We sell beginners' flying toys through general retailers and want a folding mini quadcopter with a camera for next season. Buyers are first-time pilots aged 14 and up, flying in living rooms and gardens.

1. Volume: 300,000 a year.
2. Folded by hand, with its guards off, it fits 145 x 100 x 60 mm. The arms stay open in flight.
3. Flying mass no more than 125 g, guards included.
4. 0.13 h in the air per charge (just under 8 minutes), from a 3.7 V battery, which our air-freight approval covers, at about 17 W in hover.
5. The battery is changed by hand, cannot go in the wrong way round and has no contacts that a coin can bridge. It charges from any 5 V, 0.5 A USB supply through a micro-B lead, within two hours.
6. Live pictures on a phone, switched in flight between ahead and straight down. The forward view's angle can be set by hand before take-off.
7. Removable guards keep the turning rotors off a flat wall, whichever side of the drone meets it.
8. A 5 N push on the end of any arm, or on any rotor's hub, breaks nothing. A rotor that is held stops within half a second.
9. Use at 0 to 40 °C, dry, in still air or a light breeze, and off carpets with hair and lint.
10. An owner can change a rotor or an arm with a small cross-head screwdriver.
11. It answers to our existing 2.4 GHz handset, which is sold with it but is not part of this job.
12. Factory cost aim: 13 US dollars, without handset and packaging.

The maker is a consumer-goods firm with a toolroom, plastics moulding, presswork, machining, painting, printing, plastics joining and electronics assembly. Its suppliers cover castings, extrusions, springs, wire parts, rubber, foam, turned and headed parts, gears, circuit boards, motors and cells.

## Design

**What it takes to hover for eight minutes**

Piece by piece, the flying mass comes to about 110 g. I allow 2 g more for the leads and size the lift for 112 g: 0.27 N a rotor.

Ideal hover power falls as the rotor grows. At 112 mm it is about 0.9 W a rotor; at 56 mm it doubles, and so, roughly, does the drain on the battery. I take 112 mm. With real blades I estimate 2.5 N mm at 6,000 rpm, or 1.6 W at the shaft, still to be tested.

The cost aim rules out brushless motors: each needs a three-phase drive of six switches, where a brushed motor needs one transistor. A bought 8 x 16 mm coreless motor runs at 50,000 rpm unloaded on 3.7 V, so it gives about 0.71 N mm per ampere. Driving the rotor directly, it would draw 2.5 / 0.71 = 3.5 A and turn 3.5² x 0.75 ohm = 9.2 W into heat. One spur stage of 10 and 41 teeth brings that to about 1.14 A with losses, and 1.0 W of heat.

Four motors, the video board, the lights and the controller then draw 4 x 1.14 + 0.3 = 4.9 A, or 18 W. For 0.13 h that is 0.64 Ah, so I choose a 650 mAh cell. Flat out I expect 7,000 rpm, and (7,000 / 6,000)² gives a lift of 1.36 times the weight.

**Folding four long arms into a small box**

The rotors need arms about 75 mm long, and each motor pod is 24 mm across its flanges. If all four arms folded at one level, front and rear arms would have to lie side by side. Even with the pods staggered, a 35 mm waist with a 24 mm pod beside a 12 mm arm on each side makes 107 mm against the 100 allowed. So I stack them. The front arms' top faces are at 43 mm and the rear ones' at 21. The rear arms fold forward first, then the front arms fold back over them. The rear rotors top out at 31.7 mm and the front arms' lower covers lie at 32.5. The front motor hoods end at 22 mm, 1 mm above the rear arms.

A rigid 112 mm rotor laid along a folded front arm would make the package about 173 mm long. Each blade therefore turns on its own pin, 6.5 mm from the rotor's axis, lies back along the arm when stowed, and is thrown out by its own speed. It also gives way when it hits something.

Two hinge levels lead to three body shells: belly cover, lower shell and top shell. Each arm drops over a 5.6 mm post on one shell and is shut in by the next, with a screw up through the post. The pocket walls are the stops. A sprung finger, moulded with the shell, clicks into a notch in the arm's knuckle at each end, which saves four metal springs. It holds an open arm with about 80 N mm, or 1.1 N at the rotor; the rotor's own reaction is at most 4.6 N mm.

**The rotor drive**

The motor stands upright in the arm, 7.65 mm from the rotor's axis, pinion up. The module is 0.3. At the 2 A current limit the rotor takes 4.6 N mm, so the teeth carry 4.6 / 6.15 = 0.75 N over a 1.8 mm face, a few megapascals against about 20 in fatigue. Moulded acetal on moulded nylon is strong enough; wear at 25,000 rpm is to be tested.

The rotor's shaft is hardened stainless steel in two stock oil-filled bronze bushes. A cap on its lower end carries the lift and leaves 0.2 mm of end play. Ball bearings would cost more, eight to a drone. A cover over the gears leaves only 0.4 mm round the turning hub, against hair. The rotor's wash enters six vents in the arm, passes the motor and leaves by windows in its hood. The front arms' lower covers carry long feet beside the hoods; the rear hoods stand on the ground themselves.

**Battery, boards and cameras**

The pack is a closed cartridge, 76 x 24 x 11 mm, that slides in at the tail. Its contacts lie sunk behind slits and off centre, so it connects one way only. The cell sits well aft to balance the nose. A charger in the pack takes 0.5 A and watches the cell's temperature. The worst current is 3 x 2 + 4.9 + 0.3 = 11.2 A, with one motor standing and not yet limited; the cell gives 13 A.

The flight board lies over the battery and reads each motor's current at a shunt. It holds the motors to 2 A and cuts all four when one stays blocked for 0.2 s.

For the two views, a motorised tilt would need a drive and a position sensor. A second fixed camera looking down costs less. The forward camera tilts by hand through 90° and stays by the friction of two foam washers.

Motor leads run in the arms' channels, leave beside the knuckle and have a slack loop for the fold. Ribs, forks and keyholes grip them on both sides of the hinge. Motor, light and video leads end in keyed plugs at the flight board; the two heavy battery leads are soldered to it.

**Making 300,000**

Injection moulding suits every structural plastic piece at this volume: ABS for shells, arms and guards, nylon for the hubs, polypropylene for the blades, polycarbonate for the lenses. I keep most walls near 0.9 mm and draw features one way. The arms are open below, the hinge pockets open at the seams, and the camera's axle seats are split between two shells, so none of these needs a side core. Foam pads are die-cut. The battery case is welded ultrasonically, since nobody should open it. Motors, bushes, connectors, cameras, cell and 33 tapping screws are bought.

**Putting it together and taking it apart**

Each arm is completed first: bushes, gear with its shaft, cap, motor, gear cover, lower cover. The body is then stacked from the belly up: video board and lower camera, rear arms, tilting camera, lower shell with its flight board, lenses and lights, front arms, top shell. Rotors, battery and guards come last.

A rotor comes off with one screw. The top shell's five screws are reached from below, the tail one through a hole in the belly once the battery is out. That frees the front arms; a rear arm needs the belly cover off as well.

**Checking against the brief**

- Volume: the processes suit it; the tools' cavities are still to be worked out, for 2.4 million blades a year among others.
- Folded size: met, 129 mm long, about 85 wide over the folded blades and 54 high, within 145 x 100 x 60. The detents keep the arms open; their hold is to be tested, also after the sprung ABS has crept.
- Mass: met on paper, at about 112 g with guards and leads, of the 125 allowed. Weigh the first samples.
- Flight: 0.65 / 4.9 = 0.133 h at 18 W and 3.7 V, a watt above the 17 or so asked and with 2 % of the time in hand, but only if the cell gives its whole capacity. That isn't shown: it needs a larger cell or thriftier rotors, and a test. The extra watt stays open until the rotors save it or the client agrees to it, which isn't settled. Lift falls to about 1.25 times the weight as the cell sags to 3.5 V. I estimate the centre of mass 4.5 mm ahead of the rotors' centre, so the front pair carries 53 %.
- Battery: hand change, polarity and contacts are met: the contacts sit 5 mm off centre behind 0.7 mm slits, too narrow for a coin. Charging takes 1.3 h plus the final taper; two hours is to be tested.
- Pictures: both views and the hand tilt are there; the live link to a phone and switching in flight are to be tested.
- Guards: their reach is met on every side; in a bump it isn't secured yet. A guard reaches 73 mm from its rotor's axis. With an end bar no wider than its rails it would cover walls within about 45° of the arm's heading. Side-on that is enough, but nose-on the blades would touch 16 mm before the guards, and tail-on 12 mm. The bar therefore runs on to 31.5 mm either side of the arm's line, which covers about 68°. The nose lies 63.5° from a front arm's heading: there the bar's rounded end reaches 71.4 cos 63.5° + 30 sin 63.5° + 1.5 = 60.2 mm from the rotor's axis, and the blades 56.2. The tail lies 59° from a rear arm's, and the same sum gives 64.0 mm. So the guards touch 4 mm before the blades at the nose and 8 mm at the tail. Full rings would add more mass and cost; the longer bars add 1.4 g to a drone. A bump there pushes the arms the way they fold, and about 0.7 N on a bar's end overcomes a front arm's detent; about 4° of fold then puts the blades ahead. The open arms need a firmer catch before release, and whether it holds them, and keeps the guards ahead of the blades, is to be tested. A vertical push also lifts the rails toward the blades by an estimated 0.4 mm per newton, and one rail by up to 1.7 mm if it comes at the bar's end; they lie about 8 mm below.
- 5 N push: an arm's root should yield at about 9 N on the pod, to be tested. A hard crash can break it. Pushed the way it folds, the arm gives way first; the other way its stop takes the load, also to be tested. On a hub, 5 N x 10 mm, at its top, puts 160 MPa on the 1.47 mm shaft, easy for hardened steel, which yields above 1,000; whether the pressed cap and gear hold an upward 5 N is to be tested.
- Held rotor: cut after 0.2 s by design; to be tested.
- Environment: the gear cover and the charger's check on the cell's temperature serve it; lint, breeze and motor heat at 40 °C are to be tested. Near 0 °C the cell gives less than its full capacity, so 0.13 h is missed there without a larger one.
- Repair: met: one cross-head screw frees a rotor, five a front arm and nine a rear one.
- Handset: a 2.4 GHz receiver is on the board; pairing is to be tested.
- Cost: not costed; the 13 dollars can't be judged until every piece is priced. Brushed motors, moulded detents, plain bushes and a second fixed camera serve it.

design.py (build123d, millimetres) builds the pieces and their assembly, and ends with product, the parts list, where each made piece names the folder of its shop programs. Part 1 of 3:

FILE: design.py
"""Folding toy quadcopter: three body shells, four folding arms with geared coreless motors, folding rotors, clip-on guards
a tilting camera and a plug-in battery. x points to the nose, y to the left."""
from functools import cache
from math import acos, atan2, cos, degrees, hypot, pi, radians, sin, sqrt, tan

from build123d import *


ADD, CUT, KEEP = Mode.ADD, Mode.SUBTRACT, Mode.INTERSECT
SIDES = (1, -1)

# ---- Mouldings and screws
WALL = 0.9
LEAST_DRAFT, DRAFT, SKIN_DRAFT = 0.5, 0.6, 1.0
PLAY, SLIP, REST, TIGHT = 0.15, 0.1, 0.05, 0.04  # running gap a side, seating gap, gap at a stop, interference on a knurl
SMALL_SCREW = dict(d=1.4, head=2.7, high=1.16, pilot=1.1, clear=1.6, boss=3.2)  # cross-head tapping screw ST1.4
SHELL_SCREW = dict(d=1.7, head=3.2, high=1.41, pilot=1.35, clear=1.9, boss=3.8)  # cross-head tapping screw ST1.7
PILOT_DEPTH, TOWER_D, TOWER_BORE, TOWER_RISE = 4.6, 5.6, 3.7, 3.15

# ---- Heights: the rear arms fold under the front ones
FRONT_Z, REAR_Z = 43.0, 21.0  # top faces of the arms
ROOT_TOP, ROOT_LOW, ARM_LOW = -3.0, -7.5, -9.6  # from an arm's top face
TOP_SEAM, LOW_SEAM = FRONT_Z + ROOT_TOP + REST, REAR_Z + ROOT_TOP + REST
DECK, BELLY = FRONT_Z + ROOT_LOW - REST, REAR_Z + ROOT_LOW - REST  # inner floors of lower shell and belly cover

# ---- Body
NOSE_X, NOSE_CORNER, NOSE_CORNER_R = 62.5, (60.2, 16.2), 5.0
FLANK = [(47.4, 26.3), (8.6, 28.8), (0.3, 19.8), (-47.0, 17.7), (-60.3, 13.0)]
ROOF = [(-63, 44.4, 12.0, 43.7, 0.80), (-42, 46.2, 13.7, 45.4, 0.72), (-21, 47.2, 14.7, 46.3, 0.56), (0, 47.6, 15.4, 46.7, 0.38),
        (21, 47.4, 15.9, 46.5, 0.35), (42, 46.3, 15.9, 45.4, 0.34), (63, 43.1, 15.2, 42.4, 0.34)]  # x, crown z, crease y, crease z, fall of the facet
CREASE_R, ROOF_EDGE_R = 4.0, 0.7
HIP = [(-29.7, 18.8), (-38.0, 28.3), (-52.3, 26.8), (-61.4, 16.4)]  # rear shoulder
HIP_EAVE, HIP_SLOPE = 19.3, 0.66
HIP_NICK_X, HIP_NICK_PITCH, HIP_NICK = -43.9, 1.8, (1.0, 0.5)  # three nicks in each shoulder's edge: width and depth
BOX_X, BOX_Y, BOX_WALL = 41.0, 14.7, 1.1  # battery tunnel and belly
SLOT_X, SLOT_LENGTH, SLOT_WIDTH, WINDOW_SEAT = -22.9, 24.2, 4.4, 44.4
WINDOW_PEG_Y, WINDOW_FLANGE, PEG_D, PEG_HEAD = 4.4, 1.1, 1.5, (2.8, 0.4)
BUTTON_X, BUTTON_D, BUTTON_GAP, TONGUE_X, TONGUE_WIDTH = -0.5, 8.1, 0.7, -7.2, 3.0
SYMBOL_R, SYMBOL_LINE, SYMBOL_Z = 2.4, 0.6, 47.15
ROD_X, BUTTON_LASH = BUTTON_X + 0.6, 0.15  # the button's rod, set away from the tongue, and its gap over the switch
TAIL_SCREW = (-49.0, 0.0)
TOP_SCREWS = [(42.0, 18.5), (42.0, -18.5), TAIL_SCREW]  # besides those through the hinges
BELLY_SCREWS = [(35.0, 8.0), (35.0, -8.0)]  # besides those through the hinges
LIP_RIBS = (-20.0, -4.0, 44.0)
BELLY_LIPS = (-16.0, 26.0)
REAR_WIRE_HOLE, PLUG_PASS, REAR_GRIP_X, FRONT_GRIP_X = (-42.5, 14.2), (5.4, 3.8), -47.0, 25.0
DECK_WINDOWS = [(-41.2, 7.0, 18.0), (-22.5, 17.0, 19.0), (-4.2, 15.6, 19.0), (25.5, 13.0, 15.8)]  # x, length, width
VENT_X, VENT_LENGTH, VENT_WIDTH, VENT_PITCH, VENT_COUNT = (-24.0, 4.5), 14.0, 1.5, 2.8, 7

# ---- Lights
LENS_LOW, NOSE_LENS_Y, TAIL_LENS_Y, LENS_LAP = 36.2, 12.5, 6.0, 1.3
NOSE_LIGHT_X, NOSE_LIGHT_LENGTH, TAIL_LIGHT_X, TAIL_LIGHT_LENGTH, LIGHT_HEIGHT = 55.2, 26.0, -54.6, 16.0, 6.0
LIGHT_PAD_Y, BOARD_THICK = 4.6, 0.8  # all boards are equally thick

# ---- Arms: x runs outward from the rotor's axis, z = 0 is the top face
ARM_LENGTH, HINGE_OFFSET, ARM_HALF = 74.7, 3.6, 5.75
KNUCKLE_R, ROOT_FLARE, ROOT_HEEL = 4.6, 6.5, 2.0
POST_REACH, POST_BOSS_D, POST_RING_D, HINGE_PLAY = 1.3, 3.5, 8.0, 0.2  # the post passes through the knuckle and this far into the shell above
WIRE_EXIT_Y, WIRE_EXIT_Z, WIRE_RUN = -2.3, ROOT_LOW + 1.4, ROOT_TOP - 2.2  # the motor leads leave the root beside the knuckle
DETENT_DEPTH, DETENT_FLAT, DETENT_PRELOAD, DETENT_SLOPES = 0.8, 0.5, (0.4, 0.2), (48, 37)  # the flanks that hold an arm open and folded
FINGER_THICK, FINGER_LENGTH, FINGER_HIGH, FINGER_GAP = (1.3, 2.6), 12.0, 4.3, 0.8  # the finger thickens from nose to root
RAMP, KEEL_X = 1.2, (-54.0, -51.0)
ROOT_WEB, ROOT_WEB_X = 2.5, (-58.0, -53.0)  # the shallow root has thick webs, which run out between these
ARM_VENT_X, ARM_VENT_PITCH, ARM_VENT_Y, ARM_VENT = -14.1, 5.1, 2.25, (2.7, 2.0)
POD_R, EAR_AT, EAR_D, EAR_TOP = 10.6, (-11.4, 6.9), 3.7, -6.4
CUP_SCREW_X, COVER_SCREW_X, GRIP_X, GRIP_GAP = -36.0, 8.15, -47.0, 1.0
FRONT = dict(hinge=(20.0, 22.5), angle=63.5, fold=114, z=FRONT_Z, step=(-54.5, -59.3), finger_root=21.0)
REAR = dict(hinge=(-46.5, 22.5), angle=121, fold=-119, z=REAR_Z, step=(-55.3, -57.5), finger_root=16.4)

# ---- Rotor drive
MODULE, PINION_TEETH, GEAR_TEETH, SHIFT, BACKLASH = 0.3, 10, 41, 0.4, 0.08
RATIO = GEAR_TEETH / PINION_TEETH
MOTOR_X = -MODULE * (PINION_TEETH + GEAR_TEETH) / 2
MOTOR_D, MOTOR_LENGTH, MOTOR_SHAFT_D, MOTOR_SHAFT_LENGTH, MOTOR_TOP = 8.0, 16.0, 0.8, 5.0, -1.5  # coreless motor 816
MOTOR_LEAD_X, MOTOR_SEAT, MOTOR_TIGHT, PINION_TIGHT = -1.6, 2.4, 0.08, 0.02
CUSHION, CUSHION_X, CUSHION_Z = (4.0, 4.0, 2.0), MOTOR_X + 1.5, MOTOR_TOP - MOTOR_LENGTH - 1.35  # foam, squeezed by a third under the motor
PINION_Z, PINION_TIP_R, GEAR_Z = (0.4, 3.2), 1.88, (1.0, 2.8)
GEAR_HUB_D, GEAR_RIM_R, GEAR_WEB, GEAR_HOLE_R, GEAR_HOLE_D, SPIGOT_D, SPIGOT_FLATS = 4.4, 4.7, 1.0, 3.5, 1.9, 3.6, 2.9
BUSH_BORE, BUSH_D, BUSH_LENGTH, FLANGE_D, FLANGE_THICK, BUSH_TOWER_LOW = 1.5, 3.0, 2.2, 4.0, 0.5, -6.0  # stock flanged bush 1.5 x 3
BUSH_SEAT_D = (BUSH_D - 0.04, BUSH_D - 0.03)  # upper and lower: one stepped pin forms both, in line
SHAFT_D, KNURL_D, KNURL_Z, SHAFT_Z, END_PLAY = BUSH_BORE - 0.03, 1.6, 1.2, (-8.5, 4.0), 0.2
COLLAR_D, COLLAR_FLOOR, COLLAR_TIGHT, COLLAR_Z = 3.4, 0.8, 0.07, BUSH_TOWER_LOW - FLANGE_THICK - END_PLAY
COLLAR_LENGTH = COLLAR_Z - SHAFT_Z[0] + COLLAR_FLOOR
CUP_LOW, CUP_R, CUP_TAIL, CUP_FLANGE_R, FLANGE_LEAD = -REAR_Z, 5.35, (-12.8, 4.0), 12.2, 0.4
AIR_INLET, AIR_WINDOW_X, AIR_WINDOW = 5.6, (-2.2, 1.8), (2.8, 3.0)  # the opening in the motor's socket; the hood's outlets from the motor's axis, their width, and how near they come to its middle
TIP_LEAD = (1.5, 0.4)  # the bevel under the tip of the cup's tongue: length and height
FOOT_X, FOOT_D, FOOT_DRAFT, FOOT_WEB_Y = 4.0, 7.8, 3.0, 2.0
COVER_INSIDE, COVER_RIM, COVER_TOP, COVER_CROWN_R = 3.6, 4.65, 5.0, 8.0
COVER_LEGS, LEG_WIDTH, LEG_THICK, LEG_LEAD = (25, -25, 115, -115), 2.6, 1.6, 0.5

# ---- Rotor
HUB_LENGTH, HUB_WIDTH, HUB_BOSS_D, PIVOT_R, PIVOT_D = 19.5, 7.0, 6.0, 6.5, 2.0
HUB_LOW, BLADE_Z, ROOT_THICK, BLADE_END_PLAY = 5.4, 7.5, 2.0, 0.1
HUB_HIGH = BLADE_Z + ROOT_THICK / 2 + BLADE_END_PLAY
SPIGOT_TOP = HUB_HIGH - 0.2  # room for the mark of the main gear's gate
HUB_RIM, HUB_RING_D, PIVOT_RING_D = 0.7, 4.5, 3.5
BLADE_ROOT_R, BLADE_RIM_X, BLADE_BOSS_TIP = 3.0, 5.4, 10.6  # the U-shaped rim stands clear of the hub from BLADE_RIM_X on
BLADE_EDGE = (0.8, 0.45, 0.3)  # the trailing edge's land at the first, the second and all further sections
AEROFOIL = [(0, 0), (0.1, 0.75), (0.3, 0.97), (0.68, 1), (0.85, 0.9), (0.95, 0.6)]  # share of the chord from the trailing edge, and of the thickness: full enough at the tail for the melt
BLADE_X = (4.2, 49.6)  # ten sections at even steps from here to the tip
BLADE = [(-4.3, -0.35, 4.3, -0.1, 0.1, 1.2), (-7.2, -1.8, 6.1, 1.3, 0.4, 1.1), (-8.0, -2.8, 6.3, 2.4, 0.7, 1.0), (-7.5, -3.0, 6.05, 2.5, 0.75, 0.95), (-6.9, -2.6, 5.7, 2.2, 0.7, 0.9),
         (-6.3, -2.15, 5.35, 1.8, 0.65, 0.9), (-5.7, -1.75, 5.0, 1.45, 0.6, 0.85), (-5.15, -1.45, 4.7, 1.2, 0.55, 0.85), (-4.6, -1.15, 4.35, 0.95, 0.45, 0.8),
         (-4.0, -0.9, 4.0, 0.75, 0.35, 0.8)]  # trailing edge y and z, leading edge y and z, camber, thickness, for a pitch of 75
BLADE = [(BLADE_X[0] + k * (BLADE_X[1] - BLADE_X[0]) / (len(BLADE) - 1), *row) for k, row in enumerate(BLADE)]
BLADE_SWING = (-102, 107)  # back and forward from radial, where its flanks meet the hub's boss

# ---- Guard
GUARD_LOW, CLIP_HIGH, CLIP_THICK, CLIP_WRAP, CLIP_LEAD = ARM_LOW + SLIP, 4.5, 1.4, 132, 0.35
CLIP_TOP = GUARD_LOW + CLIP_HIGH
HOOK_AT, HOOK_NOTCH, HOOK_REACH, HOOK_SLOPE, HOOK_PRELOAD = 114, 16, 1.2, 45, 0.4  # a hook on each jaw catches in a notch of the pod
HOOK_Z = (CLIP_TOP - 0.5, CLIP_TOP - 2.5)
GUARD_ROOT, GUARD_CORNER, GUARD_END, RAIL_WIDTH, BAR_WIDTH = (-3.0, 12.8), (69.6, 10.1), (73.4, 6.6), 2.3, 3.8
RAIL_TOP, RAIL_END_SLOPE = [(19.0, CLIP_TOP), (42.0, -4.4), (56.0, -1.9), (65.4, 4.2)], 1.0
RAIL_DEPTH, RAIL_FLANGE, RAIL_RIB = (CLIP_HIGH, 3.9, 3.5, 2.9), (1.0, 1.0, 1.2, 1.3), 1.1  # an angle section, at each point of RAIL_TOP
FENCE_TOP, TAB_X, TAB_WIDTH, TAB_THICK, KEY_HIGH = 9.5, 18.3, 5.6, 1.2, 2.0
BAR_REACH, BAR_END_R, BAR_SETBACK = 31.5, 1.5, 0.5  # the bar runs on past both rails, to meet a wall at the nose or tail before the blades do

# ---- Camera
CAMERA_AT, CAMERA_SIZE, CAMERA_BACK, CAMERA_FRONT, CAMERA_TILT = (50.0, 0.0, 26.0), (12.0, 18.0), 5.0, 8.5, 90
AXLE_D, CHEEK_Y, CHEEK_X, CAMERA_SCREW_Y = 4.5, (10.3, 11.8), 54.5, 6.1
CHEEK_LEAD = (0.8, 1.6)
WASHER_D, WASHER_THICK = 10.5, 2.0  # foam, squeezed to 1.3 between housing and cheeks: its friction holds the tilt
MODULE_SIDE, MODULE_BASE, BARREL_D, BARREL_LENGTH, LENS_HOLE = 8.5, 2.8, 6.5, 3.0, 5.0  # fixed-focus camera module
DOWN_CAMERA_X, RIBBON_WIDTH, RIBBON_NOTCH_Z = 26.0, 7.0, 30.0
WIFI_X, WIFI_SIZE, TAPE_SIZE = -10.0, (30.0, 18.0), (12.0, 16.0, 1.0)

# ---- Battery
PACK_X, PACK_Y, PACK_LOW, PACK_HIGH, PACK_FLANGE_Y = (-NOSE_X, 13.5), 12.0, LOW_SEAM + PLAY, 11.0, 13.4
PACK_RIM, PACK_TOP = PACK_LOW + PACK_HIGH - WALL, PACK_LOW + PACK_HIGH
DIRECTOR_WIDTH, DIRECTOR_HIGH, DIRECTOR_ANGLE = 0.4, 0.3, 60  # the energy director of the case's ultrasonic weld
GUIDE_Y, RIDGE_HIGH = (10.3, 11.4), 0.9  # four rails guide the pack from the tunnel's mouth on; two ridges on its lid run between the upper ones
MOUTH_TOP = PACK_TOP + RIDGE_HIGH + PLAY
CELL_X, CELL_SIZE, CELL_LIFT, CELL_PLAY = -28.0, (52.5, 20.5, 7.0), 1.3, 0.25  # lithium polymer pouch 702050 with its protection board folded on, placed to balance the nose
CELL_Z = PACK_LOW + WALL + CELL_LIFT
CELL_PAD, PAD_CORNER_R = (14.0, 14.0, 1.3), 1.0
LATCH_ROOT, LATCH_Y, LATCH_THICK, LATCH_LIFT = -45.0, 8.0, 1.5, 4.2
THUMB_X, THUMB_Y, THUMB_LOW, THUMB_ROOM = (-60.5, -55.7), 4.4, BELLY - WALL + 0.8, 2.5  # the key lies sunk in a well, with room for a fingertip before it
CATCH_X, BARB, BARB_WIDTH = HIP[-1][0] + WALL + 0.2, 0.75, 1.5  # two barbs catch inside the belly cover's rear wall
CHARGER_X, CHARGER_SIZE, CHARGER_CORNER_R, CHARGER_TOP = 5.95, (12.9, 21.6), 1.0, CELL_Z + BOARD_THICK
CELL_LEAD_X, THERMISTOR_PAD, CHARGE_LED_AT = 3.0, (1.2, 0.8), (5.4, 0.6)
USB_Y, USB_SIZE, USB_MOUTH_X = -5.0, (5.0, 7.5, 2.6), PACK_X[1] - 0.4  # USB 2.0 micro-B receptacle
POLE_Y, POLE_PITCH, POLE_SIZE, POLE_PIN_X = 5.0, 3.2, (4.2, 0.6, 2.8), 9.2  # two-way blade connector, off centre so that it fits one way only
SOCKET_SIZE, SOCKET_MOUTH_X = (6.0, 8.0, 5.0), PACK_X[1] - SLIP
PLUG_X, PLUG_LENGTH, PLUG_FLANGE_X, PLUG_FLANGE = PACK_X[1] + 0.2, 4.5, 1.3, (1.2, 10.6)

# ---- Flight board
BOARD_X, BOARD_SIZE, BOARD_Z, BOARD_CORNER_R = -11.0, (52.0, 27.0), 37.4, 1.5
BOARD_TOP = BOARD_Z + BOARD_THICK
BOARD_SCREWS, BOARD_HOLE, BOARD_POSTS = [(7.0, 0.0), (-34.0, 0.0)], 1.7, [(-8.0, 12.0), (-28.0, 12.0)]
LEAD_PITCH, LEAD_SOCKET, LEAD_PIN_BACK, LEAD_PLUG_OUT = 1.25, (5.5, 3.0, 3.5), 4.4, 1.2  # keyed side-entry sockets: length, width beyond the outer pins, height
MOTOR_SOCKET_Y, LIGHT_SOCKET_Y, WIFI_SOCKET_Y, SUPPLY_X = 10.4, 5.0, -2.8, 6.6
ANTENNA_PAD, BAROMETER_AT, BAROMETER_HIGH = (-20.2, 11.9), (-19.5, -10.0), 1.0
FOAM_SIZE, SWITCH_SIDE, SWITCH_BODY, SWITCH_HIGH, SWITCH_TRAVEL, PLUNGER_D = (6.0, 6.0, 3.0), 6.0, 3.4, 4.3, 0.25, 3.5  # tact switch 6 x 6 x 4.3
FOAM_Z = BOARD_TOP + BAROMETER_HIGH

# ---- The four corners: arm, side, sense of the rotor (1 anticlockwise from above), hub's heading, each blade's swing from radial
CORNERS = {"front left": (FRONT, 1, -1, 50.5, (89, 39)), "front right": (FRONT, -1, 1, -33.5, (-55, 107)),
           "rear left": (REAR, 1, 1, -14.0, (-74, 105.5)), "rear right": (REAR, -1, -1, 4.5, (-93.5, 84.5))}


# ======================================================================== features
def polar(r, angle, about=(0, 0)):
    return about[0] + r * cos(radians(angle)), about[1] + r * sin(radians(angle))


def turn(point, angle, about=(0, 0)):
    """A point given in a frame that stands at `about`, turned by `angle`."""
    return polar(hypot(*point), angle + degrees(atan2(point[1], point[0])), about)


def both(half):
    """An outline from its left half."""
    return [*half, *[(x, -y) for x, y in half[::-1]]]


def flip(points, side):
    return [(x, side * y) for x, y in points]


def box(x0, x1, y0, y1):
    return [(x0, y0), (x1, y0), (x1, y1), (x0, y1)]


def sketch(points, arcs=()):
    """A face in XY through the points; those whose number is in `arcs` are the middles of arcs."""
    n, edges = len(points), []
    for k in (k for k in range(n) if k not in arcs):
        if (k + 1) % n in arcs:
            edges.append(Edge.make_three_point_arc(points[k], points[(k + 1) % n], points[(k + 2) % n]))
        else:
            edges.append(Edge.make_line(points[k], points[(k + 1) % n]))
    face = Face(Wire(edges))
    return face if face.normal_at().Z > 0 else -face


def grown(shape, by):
    """An outline offset outward, with mitred corners."""
    face = sketch(shape) if isinstance(shape, list) else shape
    face = Face(face.outer_wire().offset_2d(by, kind=Kind.INTERSECTION))
    return face if face.normal_at().Z > 0 else -face


def rounded(length, width, r, at=(0, 0)):
    with BuildSketch() as shape:
        with Locations(at):
            SlotOverall(length, width) if 2 * r == width else RectangleRounded(length, width, r)
    return shape.face()


def prism(shape, z0, z1, mode=ADD, draft=None):
    """Extrudes an outline from z0 to z1. It narrows toward z1: by the usual draft if it is over 3 high."""
    face = (sketch(shape) if isinstance(shape, list) else shape).moved(Location((0, 0, z0)))
    draft = (DRAFT if abs(z1 - z0) > 3 else 0) if draft is None else draft
    solid = Solid.extrude(face, (0, 0, z1 - z0))
    if draft:
        solid = solid.draft([f for f in solid.faces() if abs(f.normal_at().Z) < 0.5], Plane((0, 0, z0), z_dir=(0, 0, z1 - z0)), draft)
    add(solid, mode=mode)


def boss(at, d, z0, z1, mode=ADD, draft=None):
    """A round boss or hole, d across at z0, drafted like a prism."""
    draft = (DRAFT if abs(z1 - z0) > 3 else 0) if draft is None else draft
    end = d - 2 * abs(z1 - z0) * tan(radians(draft))
    with Locations((*at, (z0 + z1) / 2)):
        if draft:
            Cone(*((d / 2, end / 2) if z1 > z0 else (end / 2, d / 2)), abs(z1 - z0), mode=mode)
        else:
            Cylinder(d / 2, abs(z1 - z0), mode=mode)


def across(profile, y0, y1, mode=ADD, arcs=()):
    """Extrudes a side view (x, z) from y0 to y1."""
    extrude(Plane.XZ.offset(-y0) * sketch(profile, arcs), y1 - y0, dir=(0, 1, 0), mode=mode)


def turned(profile, mode=ADD):
    """Revolves a half section (r, z) about z."""
    revolve(Plane.XZ * sketch(profile), Axis.Z, mode=mode)


def lead_in(at, d, z, way, size=0.3):
    """The chamfer at a hole's mouth; `way` is the direction in z into the hole."""
    boss(at, d + 2 * size, z, z + way * 1.3 * size, CUT, 45)


def pilot(at, screw, z, way, depth=PILOT_DEPTH, draft=0):
    boss(at, screw["pilot"], z, z + way * depth, CUT, draft)
    lead_in(at, screw["pilot"], z, way, 0.2)


def screw_seat(at, floor):
    """Hollows a tower from below, to sink the head of a shell screw."""
    boss(at, TOWER_BORE, floor - WALL, floor + TOWER_RISE - WALL, CUT)
    boss(at, SHELL_SCREW["clear"], floor + TOWER_RISE - WALL, floor + TOWER_RISE, CUT)


def screw_tower(at, floor):
    boss(at, TOWER_D, floor, floor + TOWER_RISE)
    screw_seat(at, floor)


# ======================================================================== hinges
def fold_way(arm):
    """1 if the left arm folds anticlockwise."""
    return 1 if arm["fold"] > 0 else -1


def hinge_at(arm, side):
    return arm["hinge"][0], side * arm["hinge"][1]


def beside_hinge(arm, side, along, inward):
    """A point by a hinge: `along` the way its arm folds, `inward` toward the body's middle."""
    return arm["hinge"][0] - fold_way(arm) * along, side * (arm["hinge"][1] - inward)


DETENT_TIP = KNUCKLE_R - DETENT_DEPTH  # from the hinge's axis to the detent's nose, at rest
FINGER_FACE = KNUCKLE_R + 0.25
FINGER_BACK = FINGER_FACE + FINGER_THICK[0]


def detent_nose(base):
    """The nose's outline as (along, inward), from the flank that holds the arm open to the one that holds it folded."""
    opened, folded = (DETENT_FLAT / 2 + (base - DETENT_TIP) / tan(radians(slope)) for slope in DETENT_SLOPES)
    return [(opened, base), (DETENT_FLAT / 2, DETENT_TIP), (-DETENT_FLAT / 2, DETENT_TIP), (-folded, base)]


def hinge_sweep(arm, side):
    """What the arm's root passes over between open and folded."""
    way, opened, folded = fold_way(arm), arm["angle"], arm["angle"] + arm["fold"]
    outer, inner, reach = -way * (ARM_HALF + HINGE_OFFSET), way * (ARM_HALF - HINGE_OFFSET), 26
    corners = [turn(p, a, arm["hinge"]) for p, a in (((0, 0), 0), ((0, outer), opened), ((reach, outer), opened), ((reach, 0), (opened + folded) / 2),
                                                     ((reach, inner), folded), ((ROOT_FLARE, inner), folded))]
    return flip(corners, side)


def hinge_pocket(arm, side, floor, rim):
    """Opens the wall where the arm's root swings; the wall's two ends are the stops."""
    prism(grown(hinge_sweep(arm, side), (rim - floor) * tan(radians(DRAFT))), rim, floor, CUT)


def hinge_seat(arm, side, floor):
    """On a shell's floor: the post that the knuckle turns on, with a screw through it, and the spring finger that clicks into the knuckle."""
    place = lambda points: [beside_hinge(arm, side, *p) for p in points]
    at, top, nose, heel = hinge_at(arm, side), floor + ROOT_TOP - ROOT_LOW + 2 * REST + POST_REACH, detent_nose(FINGER_FACE), FINGER_BACK - FINGER_THICK[1]
    root = arm["finger_root"]  # it runs on into the shell's wall
    finger = place([(root, FINGER_BACK), (root, heel), (FINGER_LENGTH, heel), *nose, (nose[-1][0], FINGER_BACK)])
    tip, back = nose[-1][0] - FINGER_GAP, FINGER_BACK + DETENT_DEPTH + 0.3
    prism(place([(FINGER_LENGTH, back), (FINGER_LENGTH, heel - FINGER_GAP), (tip, DETENT_TIP - FINGER_GAP), (tip, back)]), floor - WALL, floor, CUT)
    prism(finger, floor, floor - WALL)
    prism(finger, floor, floor + FINGER_HIGH - 0.4)
    prism(grown(finger, -0.05), floor + FINGER_HIGH - 0.4, floor + FINGER_HIGH, draft=30)
    boss(at, TOWER_D, floor, top - 0.3)
    boss(at, TOWER_D - 0.15, top - 0.3, top, draft=35)
    boss(at, POST_BOSS_D + 2 * SLIP, top, floor + TOWER_RISE, CUT)
    screw_seat(at, floor)


def hinge_socket(arm, side, seam):
    """In the room under a roof: leaves the ring standing that takes the post's end and bears on the knuckle."""
    with BuildSketch() as ring:
        with Locations(hinge_at(arm, side)):
            Circle(POST_RING_D / 2)
            Circle(TOWER_D / 2 - 0.08, mode=CUT)
    prism(ring.face(), seam + 9, seam - WALL, CUT)


# ======================================================================== body
NOSE_R = (NOSE_CORNER[1] ** 2 + (NOSE_X - NOSE_CORNER[0]) ** 2) / (2 * (NOSE_X - NOSE_CORNER[0]))
TAIL_X = FLANK[-1][0]


@cache
def body_plan():
    face = sketch([*both([NOSE_CORNER, *FLANK]), (NOSE_X, 0)], arcs=[2 * len(FLANK) + 2])
    return face.fillet_2d(NOSE_CORNER_R, face.vertices().group_by(Axis.X)[-1])


def flank_y(x):
    (x0, y0), (x1, y1) = next((a, b) for a, b in zip(FLANK, FLANK[1:]) if a[0] >= x >= b[0])
    return y0 + (y1 - y0) * (x - x0) / (x1 - x0)


@cache
def roof(sunk=0.0):
    """All that lies under the top shell's crowned middle panel and its two facets."""
    sections, half = [], 31
    for x, crown, y, z, fall in ROOF:
        z -= sunk * hypot(1, fall)
        side = [(y, z), (half, z - fall * (half - y)), (half, LOW_SEAM)]
        sections.append(Plane.YZ.offset(x) * sketch([(0, crown - sunk), *side, *[(-u, v) for u, v in side[::-1]]], arcs=[0]))
    return Solid.make_loft([s.outer_wire() for s in sections])


def roof_edges(shell, faces):
    """The edges that bound so many of the roof's faces: 2 for its creases, 1 for its eaves."""
    found = [e for f in shell.faces() if f.normal_at().Z > 0.5 for e in f.edges()]
    return list(dict.fromkeys(e for e in found if found.count(e) == faces))


def top_screws():
    return [*TOP_SCREWS, *[hinge_at(FRONT, s) for s in SIDES]]


def belly_screws():
    return [*BELLY_SCREWS, *[hinge_at(REAR, s) for s in SIDES]]


@cache
def make_top_shell(staked=True):
    sky = ROOF[3][1] + 2
    with BuildPart() as shell:
        prism(body_plan(), TOP_SEAM, sky, draft=2)
        add(roof(), mode=KEEP)
        fillet(roof_edges(shell, 2), CREASE_R)
        fillet(roof_edges(shell, 1), ROOF_EDGE_R)
        with BuildPart(mode=CUT):  # the room inside, less what hangs from the roof
            prism(grown(body_plan(), -WALL), TOP_SEAM, sky, draft=2)
            add(roof(WALL), mode=KEEP)
            boss((BUTTON_X, 0), BUTTON_D + BUTTON_GAP, sky, SYMBOL_Z - WALL, CUT, 0)
            for side in SIDES:
                hinge_socket(FRONT, side, TOP_SEAM)
            with BuildSketch(mode=Mode.PRIVATE) as seat:  # the barometer's foam is stuck under this ring
                with Locations(BAROMETER_AT):
                    Circle(FOAM_SIZE[0] / 2)
                    Circle(FOAM_SIZE[0] / 2 - 1.2, mode=CUT)
            prism(seat.face(), sky, FOAM_Z + FOAM_SIZE[2], CUT)
            prism(rounded(SLOT_LENGTH + 2 * WALL, SLOT_WIDTH + 2 * WALL, SLOT_WIDTH / 2 + WALL, (SLOT_X, 0)), sky, WINDOW_SEAT, CUT)
            for x, length in ((NOSE_LIGHT_X + BOARD_THICK / 2, NOSE_LIGHT_LENGTH), (TAIL_LIGHT_X - BOARD_THICK / 2, TAIL_LIGHT_LENGTH)):
                for y in (length / 2 - 2, 2 - length / 2):
                    prism(box(x - 1.5, x + 1.5, y - 0.55, y + 0.55), sky, DECK + LIGHT_HEIGHT + 2 * SLIP, CUT)
        for side in SIDES:
            lead_in(hinge_at(FRONT, side), TOWER_D, TOP_SEAM, 1, 0.2)
        for at in top_screws():
            with BuildPart():
                boss(at, (SHELL_SCREW["boss"] if at in TOP_SCREWS else POST_BOSS_D) + 0.2, sky, DECK + TOWER_RISE)
                add(roof(WALL / 2), mode=KEEP)
            pilot(at, SHELL_SCREW, DECK + TOWER_RISE, 1, 3)
            with BuildPart(mode=CUT):  # cored up to the roof, which would sink otherwise
                boss(at, SHELL_SCREW["pilot"], DECK + TOWER_RISE + 3, sky)
                add(roof(WALL), mode=KEEP)
        for side in SIDES:
            for x in LIP_RIBS:  # they locate the shell in the lower one
                with BuildPart():
                    y = flank_y(x) - WALL - 0.1
                    prism(flip(box(x - 0.7, x + 0.7, y - 1.6, y + 0.5), side), sky, TOP_SEAM)
                    prism(flip(box(x - 0.58, x + 0.58, y - 1.45, y), side), TOP_SEAM, TOP_SEAM - 1.2, draft=3)
                    add(roof(WALL / 2), mode=KEEP)
            boss((SLOT_X, side * WINDOW_PEG_Y), PEG_D + 1.8, WINDOW_SEAT + 2, WINDOW_SEAT, draft=2)
            peg, under = (SLOT_X, side * WINDOW_PEG_Y), WINDOW_SEAT - WINDOW_FLANGE  # heat-staked over the light window
            boss(peg, PEG_D, WINDOW_SEAT, under)
            d = PEG_HEAD[0] if staked else PEG_D
            boss(peg, d, under, under - PEG_HEAD[1] * (PEG_HEAD[0] / d) ** 2)
        prism(rounded(SLOT_LENGTH, SLOT_WIDTH, SLOT_WIDTH / 2, (SLOT_X, 0)), WINDOW_SEAT, sky, CUT, 0)
        with BuildSketch(Plane.XY.offset(WINDOW_SEAT)):  # the gap round the power button and its tongue
            with Locations((BUTTON_X, 0)):
                Circle(BUTTON_D / 2 + BUTTON_GAP)
                Rectangle(BUTTON_X - TONGUE_X, TONGUE_WIDTH + 2 * BUTTON_GAP, align=(Align.MAX, Align.CENTER))
                Circle(BUTTON_D / 2, mode=CUT)
                Rectangle(BUTTON_X - TONGUE_X, TONGUE_WIDTH, align=(Align.MAX, Align.CENTER), mode=CUT)
        extrude(amount=sky - WINDOW_SEAT, mode=CUT)
        with BuildSketch(Plane.XY.offset(SYMBOL_Z)):  # the on-off sign
            with Locations((BUTTON_X, 0)):
                Circle(SYMBOL_R + SYMBOL_LINE / 2)
                Circle(SYMBOL_R - SYMBOL_LINE / 2, mode=CUT)
                Rectangle(2 * SYMBOL_R, 4 * SYMBOL_LINE, align=(Align.MIN, Align.CENTER), mode=CUT)
                Rectangle(SYMBOL_R + SYMBOL_LINE, SYMBOL_LINE, align=(Align.MIN, Align.CENTER))
        extrude(amount=WALL, mode=CUT)
        boss((ROD_X, 0), 2.2, SYMBOL_Z - 0.4, BOARD_TOP + SWITCH_HIGH + BUTTON_LASH)  # the button's push rod
    return shell.part


@cache
def make_light_window():
    with BuildPart() as window:
        prism(rounded(SLOT_LENGTH - 2 * SLIP, SLOT_WIDTH - 2 * SLIP, SLOT_WIDTH / 2 - SLIP, (SLOT_X, 0)), WINDOW_SEAT, WINDOW_SEAT + 4)
        add(roof(0.1), mode=KEEP)
        prism(rounded(SLOT_LENGTH + 2 * WALL, SLOT_WIDTH + 2 * WALL, SLOT_WIDTH / 2 + WALL, (SLOT_X, 0)), WINDOW_SEAT, WINDOW_SEAT - WINDOW_FLANGE)
        prism(rounded(PEG_D + 2.7, 2 * WINDOW_PEG_Y + PEG_D + 2.7, 1.8, (SLOT_X, 0)), WINDOW_SEAT, WINDOW_SEAT - WINDOW_FLANGE)
        prism(rounded(SLOT_LENGTH - 2.3, SLOT_WIDTH - 2.3, (SLOT_WIDTH - 2.3) / 2, (SLOT_X, 0)), WINDOW_SEAT - WINDOW_FLANGE, WINDOW_SEAT + 0.9, CUT)
        for side in SIDES:
            boss((SLOT_X, side * WINDOW_PEG_Y), PEG_D + 2 * SLIP, WINDOW_SEAT, WINDOW_SEAT - WINDOW_FLANGE, CUT)
            lead_in((SLOT_X, side * WINDOW_PEG_Y), PEG_D + 2 * SLIP, WINDOW_SEAT, -1, 0.2)
    return window.part


def hip_roof(sunk=0.0):
    """Trims the rear shoulders to their sloping roofs."""
    eave, rise = HIP[1][1] + 1, HIP_SLOPE * (HIP[1][1] + 1)
    gable = [(eave, LOW_SEAM - 5), (eave, HIP_EAVE - HIP_SLOPE - sunk), (0, HIP_EAVE - HIP_SLOPE - sunk + rise), (-eave, HIP_EAVE - HIP_SLOPE - sunk), (-eave, LOW_SEAM - 5)]
    extrude(Plane.YZ * sketch(gable), NOSE_X + 1, both=True, mode=KEEP)


def hip_nick(side, x):
    (x0, y0), (x1, y1), (width, depth) = *HIP[1:3], HIP_NICK
    y = y0 + (y1 - y0) * (x - x0) / (x1 - x0)
    return flip([(x - width * 0.7, y + depth), (x - width * 0.3, y - depth), (x + width * 0.3, y - depth), (x + width * 0.7, y + depth)], side)


def hip_face(x, top):
    """The side view of what lies ahead of the rear shoulders' front face, below `top`."""
    lean = tan(radians(SKIN_DRAFT))
    return [(x - 8 * lean, LOW_SEAM - 8), (NOSE_X + 8, LOW_SEAM - 8), (NOSE_X + 8, top), (x + (top - LOW_SEAM) * lean, top)]


def light_holder(x, length, way):
    """Two grooves on the deck for a light board whose back lies at x and that shines `way`."""
    for side in SIDES:
        y, front = length / 2 + 0.1, x + way * (BOARD_THICK + 0.1)
        groove = [(x - way * 0.1, y - 1.2), (x - way * 0.1, y), (front, y), (front, y - 1.2), (front + way * WALL, y - 1.2), (front + way * WALL, y + WALL),
                  (x - way * 1.1, y + WALL), (x - way * 1.1, y - 1.2)]
        prism(flip(groove, side), DECK, DECK + 3)


def cheek_outline(side, x0):
    return flip(box(x0, CHEEK_X, *CHEEK_Y), side)


def cheek_lead(side, way):
    """Bevels a cheek's free end, so that it squeezes the camera's washer as it comes in. way: 1 if the cheek lies above the axle."""
    y, z = CHEEK_Y[0], CAMERA_AT[2]
    bevel = [(y + CHEEK_LEAD[0], z), (y - CHEEK_LEAD[0], z + 2 * way * CHEEK_LEAD[1]), (y - CHEEK_LEAD[0], z)]
    extrude(Plane.YZ.offset(BOX_X + 1) * sketch([(side * u, v) for u, v in bevel]), CHEEK_X - BOX_X, dir=(1, 0, 0), mode=CUT)


def plug_ends():
    """The y of the two ends of the battery plug's flange, and the way out from each."""
    return [(POLE_Y + way * PLUG_FLANGE[1] / 2, way) for way in SIDES]


def axle_seat():
    with Locations(Location(CAMERA_AT, (90, 0, 0))):
        Cylinder((AXLE_D + HINGE_PLAY) / 2, 2 * CHEEK_Y[1] + 2, mode=CUT)
    for side in SIDES:  # the seat's inner edge is bevelled like the cheek's end
        with Locations(Pos(*CAMERA_AT) * Pos(0, side * CHEEK_Y[0]) * Rot(-90 * side, 0, 0)):
            Cone(AXLE_D / 2 + 2 * CHEEK_LEAD[0], AXLE_D / 2, 2 * CHEEK_LEAD[0] - 0.2, mode=CUT)


@cache
def make_lower_shell():
    under, spread = DECK - WALL, (TOP_SEAM - LOW_SEAM) * tan(radians(SKIN_DRAFT))
    with BuildPart() as shell:
        prism(grown(body_plan(), spread), LOW_SEAM, TOP_SEAM, draft=SKIN_DRAFT)
        with BuildPart():
            prism(both([(HIP[0][0] + 3, HIP[0][1] - 3.4), *HIP[1:]]), LOW_SEAM, under - 5, draft=2)
            hip_roof()
        across(hip_face(HIP[0][0], under), -40, 40, CUT)
        prism(both([(BOX_X, BOX_Y), (HIP[0][0] - 2, BOX_Y)]), under, LOW_SEAM, draft=LEAST_DRAFT)
        prism(grown(body_plan(), -WALL), TOP_SEAM, DECK, CUT, SKIN_DRAFT)
        with BuildPart(mode=CUT):  # battery tunnel and hollow shoulders, less what hangs in them
            prism(grown(body_plan(), spread - WALL), LOW_SEAM, under, draft=SKIN_DRAFT)
            with BuildPart():
                prism(grown(both([(HIP[0][0] + 3, HIP[0][1] - 3.4), *HIP[1:]]), -WALL), LOW_SEAM, under - 6, draft=2)
                hip_roof(1.2 * WALL)
            x = HIP[0][0] - WALL
            across([(x, LOW_SEAM), (NOSE_X + 1, LOW_SEAM), (NOSE_X + 1, under), (x - 0.2, under)], -40, 40, CUT)
            for side in SIDES:  # the wall is thicker behind the nicks
                x, y = HIP_NICK_X, HIP[1][1] - 2.2
                prism(flip(box(x - 3, x + 3, y, y + 3), side), LOW_SEAM, LOW_SEAM + 2.9, CUT)
            prism(both([(BOX_X - BOX_WALL, BOX_Y - BOX_WALL), (HIP[0][0] - 3, BOX_Y - BOX_WALL)]), LOW_SEAM, under, draft=LEAST_DRAFT)
            for side in SIDES:
                hinge_socket(REAR, side, LOW_SEAM)
            for at in BELLY_SCREWS:
                boss(at, SHELL_SCREW["boss"] + 0.1, under, LOW_SEAM, CUT)
            for side in SIDES:
                boss(hinge_at(REAR, side), POST_BOSS_D + 0.2, LOW_SEAM + 8, LOW_SEAM, CUT)
            for at in BOARD_SCREWS:
                boss(at, SMALL_SCREW["boss"], under, under - 1.6, CUT)
        prism(box(PACK_X[0] - 1, TAIL_X + 2.5, -PACK_Y - 0.3, PACK_Y + 0.3), LOW_SEAM, MOUTH_TOP, CUT)  # the tunnel's mouth
        prism(box(BOX_X - 2, BOX_X + 1, -RIBBON_WIDTH / 2, RIBBON_WIDTH / 2), LOW_SEAM, RIBBON_NOTCH_Z, CUT)  # for the camera's flat cable
        for side in SIDES:
            lead_in(hinge_at(REAR, side), TOWER_D, LOW_SEAM, 1, 0.2)
        for at in belly_screws():
            boss(at, POST_BOSS_D + 0.05, LOW_SEAM + 0.3, BELLY + TOWER_RISE, draft=SKIN_DRAFT)
            pilot(at, SHELL_SCREW, BELLY + TOWER_RISE, 1)
        for y, way in plug_ends():  # two grooved posts take the battery plug's flange
            x, inner = PLUG_X + PLUG_FLANGE_X, POLE_Y + way * (SOCKET_SIZE[1] / 2 + REST)
            prism(box(x - 1.2, x + PLUG_FLANGE[0] + 1.3, inner, y + way * 1.3), under, CHARGER_TOP)
            prism(box(x - SLIP, x + PLUG_FLANGE[0] + SLIP, inner - way, y + way * PLAY), CHARGER_TOP, CHARGER_TOP + SOCKET_SIZE[2] + PLAY, CUT)
        prism(box(BOARD_SCREWS[0][0] + SMALL_SCREW["pilot"], PLUG_X + 0.5, -WALL / 2, WALL / 2), under, MOUTH_TOP)  # a rib braces the inner post on the board screw's boss
        for side in SIDES:
            with BuildPart():  # an upper rail for the battery, with a lead-in at the mouth
                prism(flip(box(TAIL_X + 0.5, PLUG_X + 0.5, *GUIDE_Y), side), under, PACK_TOP + PLAY)
                across([(TAIL_X, under), (TAIL_X, MOUTH_TOP + 0.1), (TAIL_X + 1.5, MOUTH_TOP + 0.1), (TAIL_X + 4.5, PACK_TOP), (BOX_X, PACK_TOP), (BOX_X, under)], -BOX_Y, BOX_Y, KEEP)
            hinge_pocket(FRONT, side, DECK, TOP_SEAM)
            hinge_seat(FRONT, side, DECK)
            prism(cheek_outline(side, BOX_X - 0.5), under, CAMERA_AT[2])
            cheek_lead(side, 1)
            x, y = REAR_WIRE_HOLE  # a keyhole: the rear motor's plug passes it, and its leads are pressed into the slot
            prism(rounded(*PLUG_PASS, 0.6, (x, side * y)), under, DECK, CUT)
            prism(flip(box(REAR_GRIP_X - 0.8, x, y - GRIP_GAP / 2, y + GRIP_GAP / 2), side), under, DECK, CUT)
            x, y = FRONT_GRIP_X, MOTOR_SOCKET_Y  # a fork grips the front motor's leads
            prism(flip(box(x - 0.7, x + 0.7, y - 1.7, y + 1.7), side), DECK, LEAD_Z + 1.2)
            prism(flip(box(x - 1, x + 1, y - GRIP_GAP / 2, y + GRIP_GAP / 2), side), LEAD_Z + 1.2, LEAD_Z - 0.6, CUT)
            for at in flip(BOARD_POSTS, side):
                boss(at, 2.0, DECK, BOARD_Z)
            y = NOSE_LENS_Y  # these two keep the lenses in
            prism(flip(box(NOSE_LIGHT_X + 1.5, NOSE_X - NOSE_R + sqrt((NOSE_R - 2.3) ** 2 - (y + 0.5) ** 2), y - 0.5, y + 0.5), side), DECK, DECK + 3)
            prism(flip(box(TAIL_X + 2.3, TAIL_LIGHT_X - 1.5, TAIL_LENS_Y + 0.4, TAIL_LENS_Y + 1.4), side), DECK, DECK + 3)
        axle_seat()
        prism(box(CAMERA_AT[0] + 5, CAMERA_AT[0] + 6.2, -4, 4), under, CAMERA_AT[2] + CAMERA_SIZE[0] / 2)  # the camera's upper stop
        for at in TOP_SCREWS:
            screw_tower(at, DECK)
        for at in BOARD_SCREWS:
            boss(at, SMALL_SCREW["boss"], DECK, BOARD_Z)
            pilot(at, SMALL_SCREW, BOARD_Z, -1, 3.8)
        for x, *size in DECK_WINDOWS:  # they let air, plugs and leads up to the flight board
            prism(rounded(*size, 2.0, (x, 0)), under, DECK, CUT)
        for side in SIDES:
            for k in (-1, 0, 1):
                prism(hip_nick(side, HIP_NICK_X + k * HIP_NICK_PITCH), LOW_SEAM, HIP_EAVE + 2, CUT, 0)
        prism(box(NOSE_X - 3.2, NOSE_X + 1, -NOSE_LENS_Y - 0.1, NOSE_LENS_Y + 0.1), TOP_SEAM, LENS_LOW, CUT)
        prism(box(TAIL_X - 1, TAIL_X + 1.5, -TAIL_LENS_Y - 0.1, TAIL_LENS_Y + 0.1), TOP_SEAM, LENS_LOW, CUT)
        light_holder(NOSE_LIGHT_X, NOSE_LIGHT_LENGTH, 1)
        light_holder(TAIL_LIGHT_X, TAIL_LIGHT_LENGTH, -1)
    return shell.part


@cache
def make_belly_cover():
    low, plan = BELLY - WALL, both([(BOX_X - 0.15, GUIDE_Y[1]), (HIP[0][0], GUIDE_Y[1]), *HIP])
    with BuildPart() as cover:
        prism(plan, LOW_SEAM, low, draft=2)
        chamfer(cover.edges().group_by(Axis.Z)[0], 0.5)
        prism(grown(plan, -WALL), LOW_SEAM, BELLY, CUT, 2)
        prism(box(HIP[-1][0] + 0.5, THUMB_X[1] + THUMB_ROOM + 1.0, -THUMB_Y - 1.7, THUMB_Y + 1.7), BELLY, LOW_SEAM)  # the well for the battery's thumb key
        prism(box(PACK_X[0] - 1, THUMB_X[1] + THUMB_ROOM, -THUMB_Y - 0.7, THUMB_Y + 0.7), low, LOW_SEAM, CUT)
        for y, way in plug_ends():  # these keep the battery plug up in its grooves
            prism(box(PLUG_X + 0.4, PLUG_X + 3.4, y - way * 0.9, y + way * 0.3), BELLY, CHARGER_TOP - PLAY)
        boss(TAIL_SCREW, TOWER_BORE + 0.3, low, BELLY, CUT)  # a driver reaches the top shell's rear screw here, with the battery out
        for side in SIDES:
            hinge_pocket(REAR, side, BELLY, LOW_SEAM)
            hinge_seat(REAR, side, BELLY)
            prism(flip(box(HIP[-1][0] + 0.5, HIP[0][0] - 0.5, *GUIDE_Y), side), BELLY, LOW_SEAM)  # a lower rail for the battery, level with the rear wall
            prism(flip(box(HIP[0][0] - 0.5, BOX_X - 0.15, GUIDE_Y[1] - 0.5, BOX_Y - 0.15), side), LOW_SEAM, LOW_SEAM - WALL)  # it runs on as the side wall, whose flange closes the tunnel
            for x in BELLY_LIPS:  # lips that locate the cover in the lower shell
                y = BOX_Y - BOX_WALL - SLIP
                prism(flip(box(x - 3, x + 3, y - 1.1, y), side), LOW_SEAM, LOW_SEAM + 1.2, draft=3)
            prism(cheek_outline(side, BOX_X + 0.1), LOW_SEAM, CAMERA_AT[2])
            cheek_lead(side, -1)
            with BuildPart():
                prism(cheek_outline(side, BOX_X - 0.8), LOW_SEAM, low + 1)
                across([(BOX_X - 1, LOW_SEAM), (BOX_X - 1, low + 1), (BOX_X + 1, low + 1), (CHEEK_X + 1, LOW_SEAM - 0.5), (CHEEK_X + 1, LOW_SEAM)], -BOX_Y, BOX_Y, KEEP)
            for x, z in ((BOX_X - 0.8, LOW_SEAM - 2.5), (BOX_X + 0.1, LOW_SEAM + 2)):  # the camera's lower stop
                prism(flip(box(x, CAMERA_AT[0] - CAMERA_SIZE[0] / 2 + REST, 4.6, 5.7), side), LOW_SEAM, z)
        axle_seat()
        for at in BELLY_SCREWS:
            screw_tower(at, BELLY)
        with BuildSketch(Plane.XY.offset(low)):
            with Locations(*[(x, 0) for x in VENT_X]):
                with GridLocations(0, VENT_PITCH, 1, VENT_COUNT):
                    SlotOverall(VENT_LENGTH, VENT_WIDTH)
        extrude(amount=WALL, mode=CUT)
        boss((DOWN_CAMERA_X, 0), BARREL_D + 2.2, BELLY, BELLY + BARREL_LENGTH - 0.1)
        boss((DOWN_CAMERA_X, 0), BARREL_D + 2 * SLIP, BELLY + BARREL_LENGTH - 0.1, BELLY, CUT)
        boss((DOWN_CAMERA_X, 0), LENS_HOLE + 3, low, low - 0.8, draft=20)
        boss((DOWN_CAMERA_X, 0), LENS_HOLE + 0.9, low - 0.8, BELLY, CUT, 14)
    return cover.part

@cache
def make_nose_lens():
    with BuildPart() as lens:
        with BuildSketch() as plan:
            with Locations((NOSE_X - NOSE_R, 0)):
                Circle(NOSE_R)
                Circle(NOSE_R - 1.15, mode=CUT)
                Rectangle(NOSE_X, 2 * NOSE_LENS_Y, align=(Align.MIN, Align.CENTER), mode=KEEP)
            with BuildSketch():
                with Locations((NOSE_X - NOSE_R, 0)):
                    Circle(NOSE_R - 1.1)
                    Circle(NOSE_R - 2.25, mode=CUT)
                    Rectangle(NOSE_X, 2 * (NOSE_LENS_Y + LENS_LAP), align=(Align.MIN, Align.CENTER), mode=KEEP)
                    Rectangle(NOSE_X, 2 * (NOSE_LENS_Y - LENS_LAP), align=(Align.MIN, Align.CENTER), mode=CUT)
        prism(plan.face(), LENS_LOW, TOP_SEAM - SLIP)
    return lens.part


@cache
def make_tail_lens():
    with BuildPart() as lens:
        x, y = TAIL_X, TAIL_LENS_Y
        prism(both([(x - 0.6, y), (x + 1.1, y), (x + 1.1, y + LENS_LAP), (x + 2.25, y + LENS_LAP), (x + 2.25, y - 1.1), (x + 0.6, y - 1.1)]), LENS_LOW, TOP_SEAM - SLIP)
    return lens.part


# ======================================================================== arms
HINGE = (-ARM_LENGTH, HINGE_OFFSET)
GUTTER = ARM_HALF - WALL  # half the width of the wire channel


def tangent(point, way):
    """Where a line from `point` touches the knuckle."""
    dx, dy = point[0] - HINGE[0], point[1] - HINGE[1]
    return degrees(atan2(dy, dx) + way * acos(KNUCKLE_R / hypot(dx, dy))) % 360


def gutter_side():
    """The wire channel's left wall, from the root outward."""
    return [(HINGE[0] + ROOT_FLARE - 2, ARM_HALF - ROOT_WEB), (ROOT_WEB_X[0], ARM_HALF - ROOT_WEB), (ROOT_WEB_X[1], GUTTER), (0, GUTTER)]


def cup_screws():
    return [EAR_AT, (EAR_AT[0], -EAR_AT[1]), (CUP_SCREW_X, 0)]


def detent_notch(arm, folded):
    """A notch in the knuckle. The flank that the nose must climb lies DETENT_PRELOAD in its way, so that the finger takes up the hinge's play and presses the arm on its stop."""
    nose, way = detent_nose(KNUCKLE_R + 1.5), 1 if folded else -1
    tight = DETENT_PRELOAD[folded] / tan(radians(DETENT_SLOPES[folded]))
    notch = [(along + way * (tight if along * way < 0 else 2 * tight), inward - REST / 2) for along, inward in nose]
    return [turn((-along, -inward), -fold_way(arm) * (arm["angle"] + folded * arm["fold"]) + 90 * (1 - fold_way(arm)), HINGE) for along, inward in notch]


def wire_exit():
    return box(HINGE[0] - 3, HINGE[0] + ROOT_FLARE, WIRE_EXIT_Y - GRIP_GAP / 2, WIRE_EXIT_Y + GRIP_GAP / 2)


def hook_notch(side):
    return flip([polar(r, a) for r, a in ((POD_R - 1.5, HOOK_AT), (POD_R + 0.6, HOOK_AT), (POD_R + 0.6, HOOK_AT + HOOK_NOTCH), (POD_R - 1.5, HOOK_AT + HOOK_NOTCH))], side)


@cache
def arm_of(front):
    """The arm whose hinge lies on its left."""
    arm = FRONT if front else REAR
    flare, heel = (HINGE[0] + ROOT_FLARE, ARM_HALF), (HINGE[0] + ROOT_HEEL, -ARM_HALF)
    rim = [polar(KNUCKLE_R, a, HINGE) for a in (tangent(flare, 1), 150, tangent(heel, -1))]
    step = lambda dx, x: [(arm["step"][0] + dx + lean, ARM_HALF + 1), (x, ARM_HALF + 1), (x, -ARM_HALF - 1), (arm["step"][1] + dx - lean, -ARM_HALF - 1)]
    lean = (arm["step"][0] - arm["step"][1]) / (2 * ARM_HALF)
    with BuildPart() as part:
        prism(sketch([(0, ARM_HALF), flare, *rim, heel, (0, -ARM_HALF)], arcs=[3]), ARM_LOW, ROOT_TOP)
        with BuildPart() as beam:  # the beam stands higher than the root, from a slanting step on
            prism(box(HINGE[0], 0, -ARM_HALF, ARM_HALF), ARM_LOW, 0)
            chamfer(beam.edges().filter_by(Axis.X).group_by(Axis.Z)[-1], 0.35)
            loft([sketch(step(dx, 1)).moved(Location((0, 0, z))) for dx, z in ((-RAMP / 2, ROOT_TOP), (RAMP / 2, 0))], ruled=True, mode=KEEP)
        boss((0, 0), 2 * POD_R, ARM_LOW, 0)
        across([(HINGE[0] - 6, ARM_LOW), (KEEL_X[1], ARM_LOW), (KEEL_X[0], ROOT_LOW), (HINGE[0] - 6, ROOT_LOW)], -10, 10, CUT)
        for at in cup_screws()[:2]:
            boss(at, EAR_D, ARM_LOW, EAR_TOP, draft=SKIN_DRAFT)
        with BuildPart(mode=CUT):  # wire channel and pod, less motor socket, bush tower and screw boss
            prism(both(gutter_side()), ARM_LOW, -WALL)
            prism(step(RAMP / 2 + WALL, HINGE[0]), 0, ROOT_TOP - WALL, CUT, 0)
            boss(HINGE, 2 * KNUCKLE_R + 0.2, 0, ARM_LOW, CUT)
            boss((0, 0), 2 * (POD_R - WALL), ARM_LOW, -WALL)
            boss((MOTOR_X, 0), MOTOR_D + 2.3, -WALL, ARM_LOW + 0.1, CUT)
            boss((0, 0), BUSH_D + 2.6, -WALL, BUSH_TOWER_LOW, CUT)
            boss((CUP_SCREW_X, 0), SMALL_SCREW["boss"] + 0.2, -WALL, ARM_LOW, CUT)
            for side in SIDES:  # two ribs grip the motor leads before the hinge
                prism(flip(box(GRIP_X - 0.5, GRIP_X + 0.5, GRIP_GAP / 2, ARM_HALF), side), -WALL, -WALL - 3, CUT)
        boss(HINGE, TOWER_D + HINGE_PLAY, ROOT_LOW, ROOT_TOP, CUT)
        lead_in(HINGE, TOWER_D + HINGE_PLAY, ROOT_LOW, 1, 0.2)
        prism(wire_exit(), ROOT_LOW, WIRE_EXIT_Z + 0.4, CUT)  # the leads are pressed into this slot
        for folded in (False, True):
            prism(detent_notch(arm, folded), ROOT_TOP, ROOT_LOW, CUT)
        for side in SIDES:  # for the guard's hooks
            prism(hook_notch(side), ARM_LOW, CLIP_TOP + 0.2, CUT)
        prism(box(MOTOR_X - MOTOR_D, MOTOR_X, -AIR_INLET / 2, AIR_INLET / 2), ARM_LOW, MOTOR_TOP - MOTOR_SEAT, CUT)  # air from the vents meets the motor's can here
        boss((MOTOR_X, 0), MOTOR_D - MOTOR_TIGHT, MOTOR_TOP - MOTOR_SEAT, MOTOR_TOP, CUT)  # a gripping ring under the shoulder, above a drafted guide
        boss((MOTOR_X, 0), MOTOR_D + SLIP, ARM_LOW, MOTOR_TOP - MOTOR_SEAT, CUT)
        lead_in((MOTOR_X, 0), MOTOR_D, ARM_LOW + 0.1, 1)
        boss((MOTOR_X, 0), 2 * PINION_TIP_R + 0.6, MOTOR_TOP, 0, CUT)
        upper, lower = (d / 2 for d in BUSH_SEAT_D)
        turned([(0, 0), (upper, 0), (upper, -BUSH_LENGTH), (lower, BUSH_TOWER_LOW + BUSH_LENGTH), (lower, BUSH_TOWER_LOW), (0, BUSH_TOWER_LOW)], CUT)
        for d, mouth, inward in zip(BUSH_SEAT_D, (0, BUSH_TOWER_LOW), (-1, 1)):
            lead_in((0, 0), d, mouth, inward, 0.2)
        boss((COVER_SCREW_X, 0), SMALL_SCREW["clear"], -WALL, 0, CUT)
        for at in cup_screws():
            pilot(at, SMALL_SCREW, ARM_LOW, 1, PILOT_DEPTH - 0.8 if at[1] == 0 else EAR_TOP - ARM_LOW, DRAFT)
        with BuildSketch():
            with Locations((ARM_VENT_X - ARM_VENT_PITCH, 0)):
                with GridLocations(ARM_VENT_PITCH, 2 * ARM_VENT_Y, 3, 2):
                    SlotOverall(*ARM_VENT)
        extrude(amount=-WALL, mode=CUT)
    return part.part


def make_front_left_arm():
    return arm_of(True)


@cache
def make_front_right_arm():
    return mirror(arm_of(True), Plane.XZ)


def make_rear_right_arm():
    return arm_of(False)


@cache
def make_rear_left_arm():
    return mirror(arm_of(False), Plane.XZ)


KEEL_SLOPE = (ROOT_LOW - ARM_LOW) / (KEEL_X[1] - KEEL_X[0])
CUP_KNEE = KEEL_X[1] + WALL / KEEL_SLOPE
CUP_TIP = HINGE[0] + ROOT_FLARE
CUP_UNDERSIDE = [(CUP_TIP, ROOT_LOW + TIP_LEAD[1]), (CUP_TIP + TIP_LEAD[0], ROOT_LOW), (KEEL_X[0], ROOT_LOW), (CUP_KNEE, ARM_LOW - WALL)]


def air_windows():
    return [flip(box(MOTOR_X + x - AIR_WINDOW[0] / 2, MOTOR_X + x + AIR_WINDOW[0] / 2, AIR_WINDOW[1], CUP_R + 1), side) for x in AIR_WINDOW_X for side in SIDES]
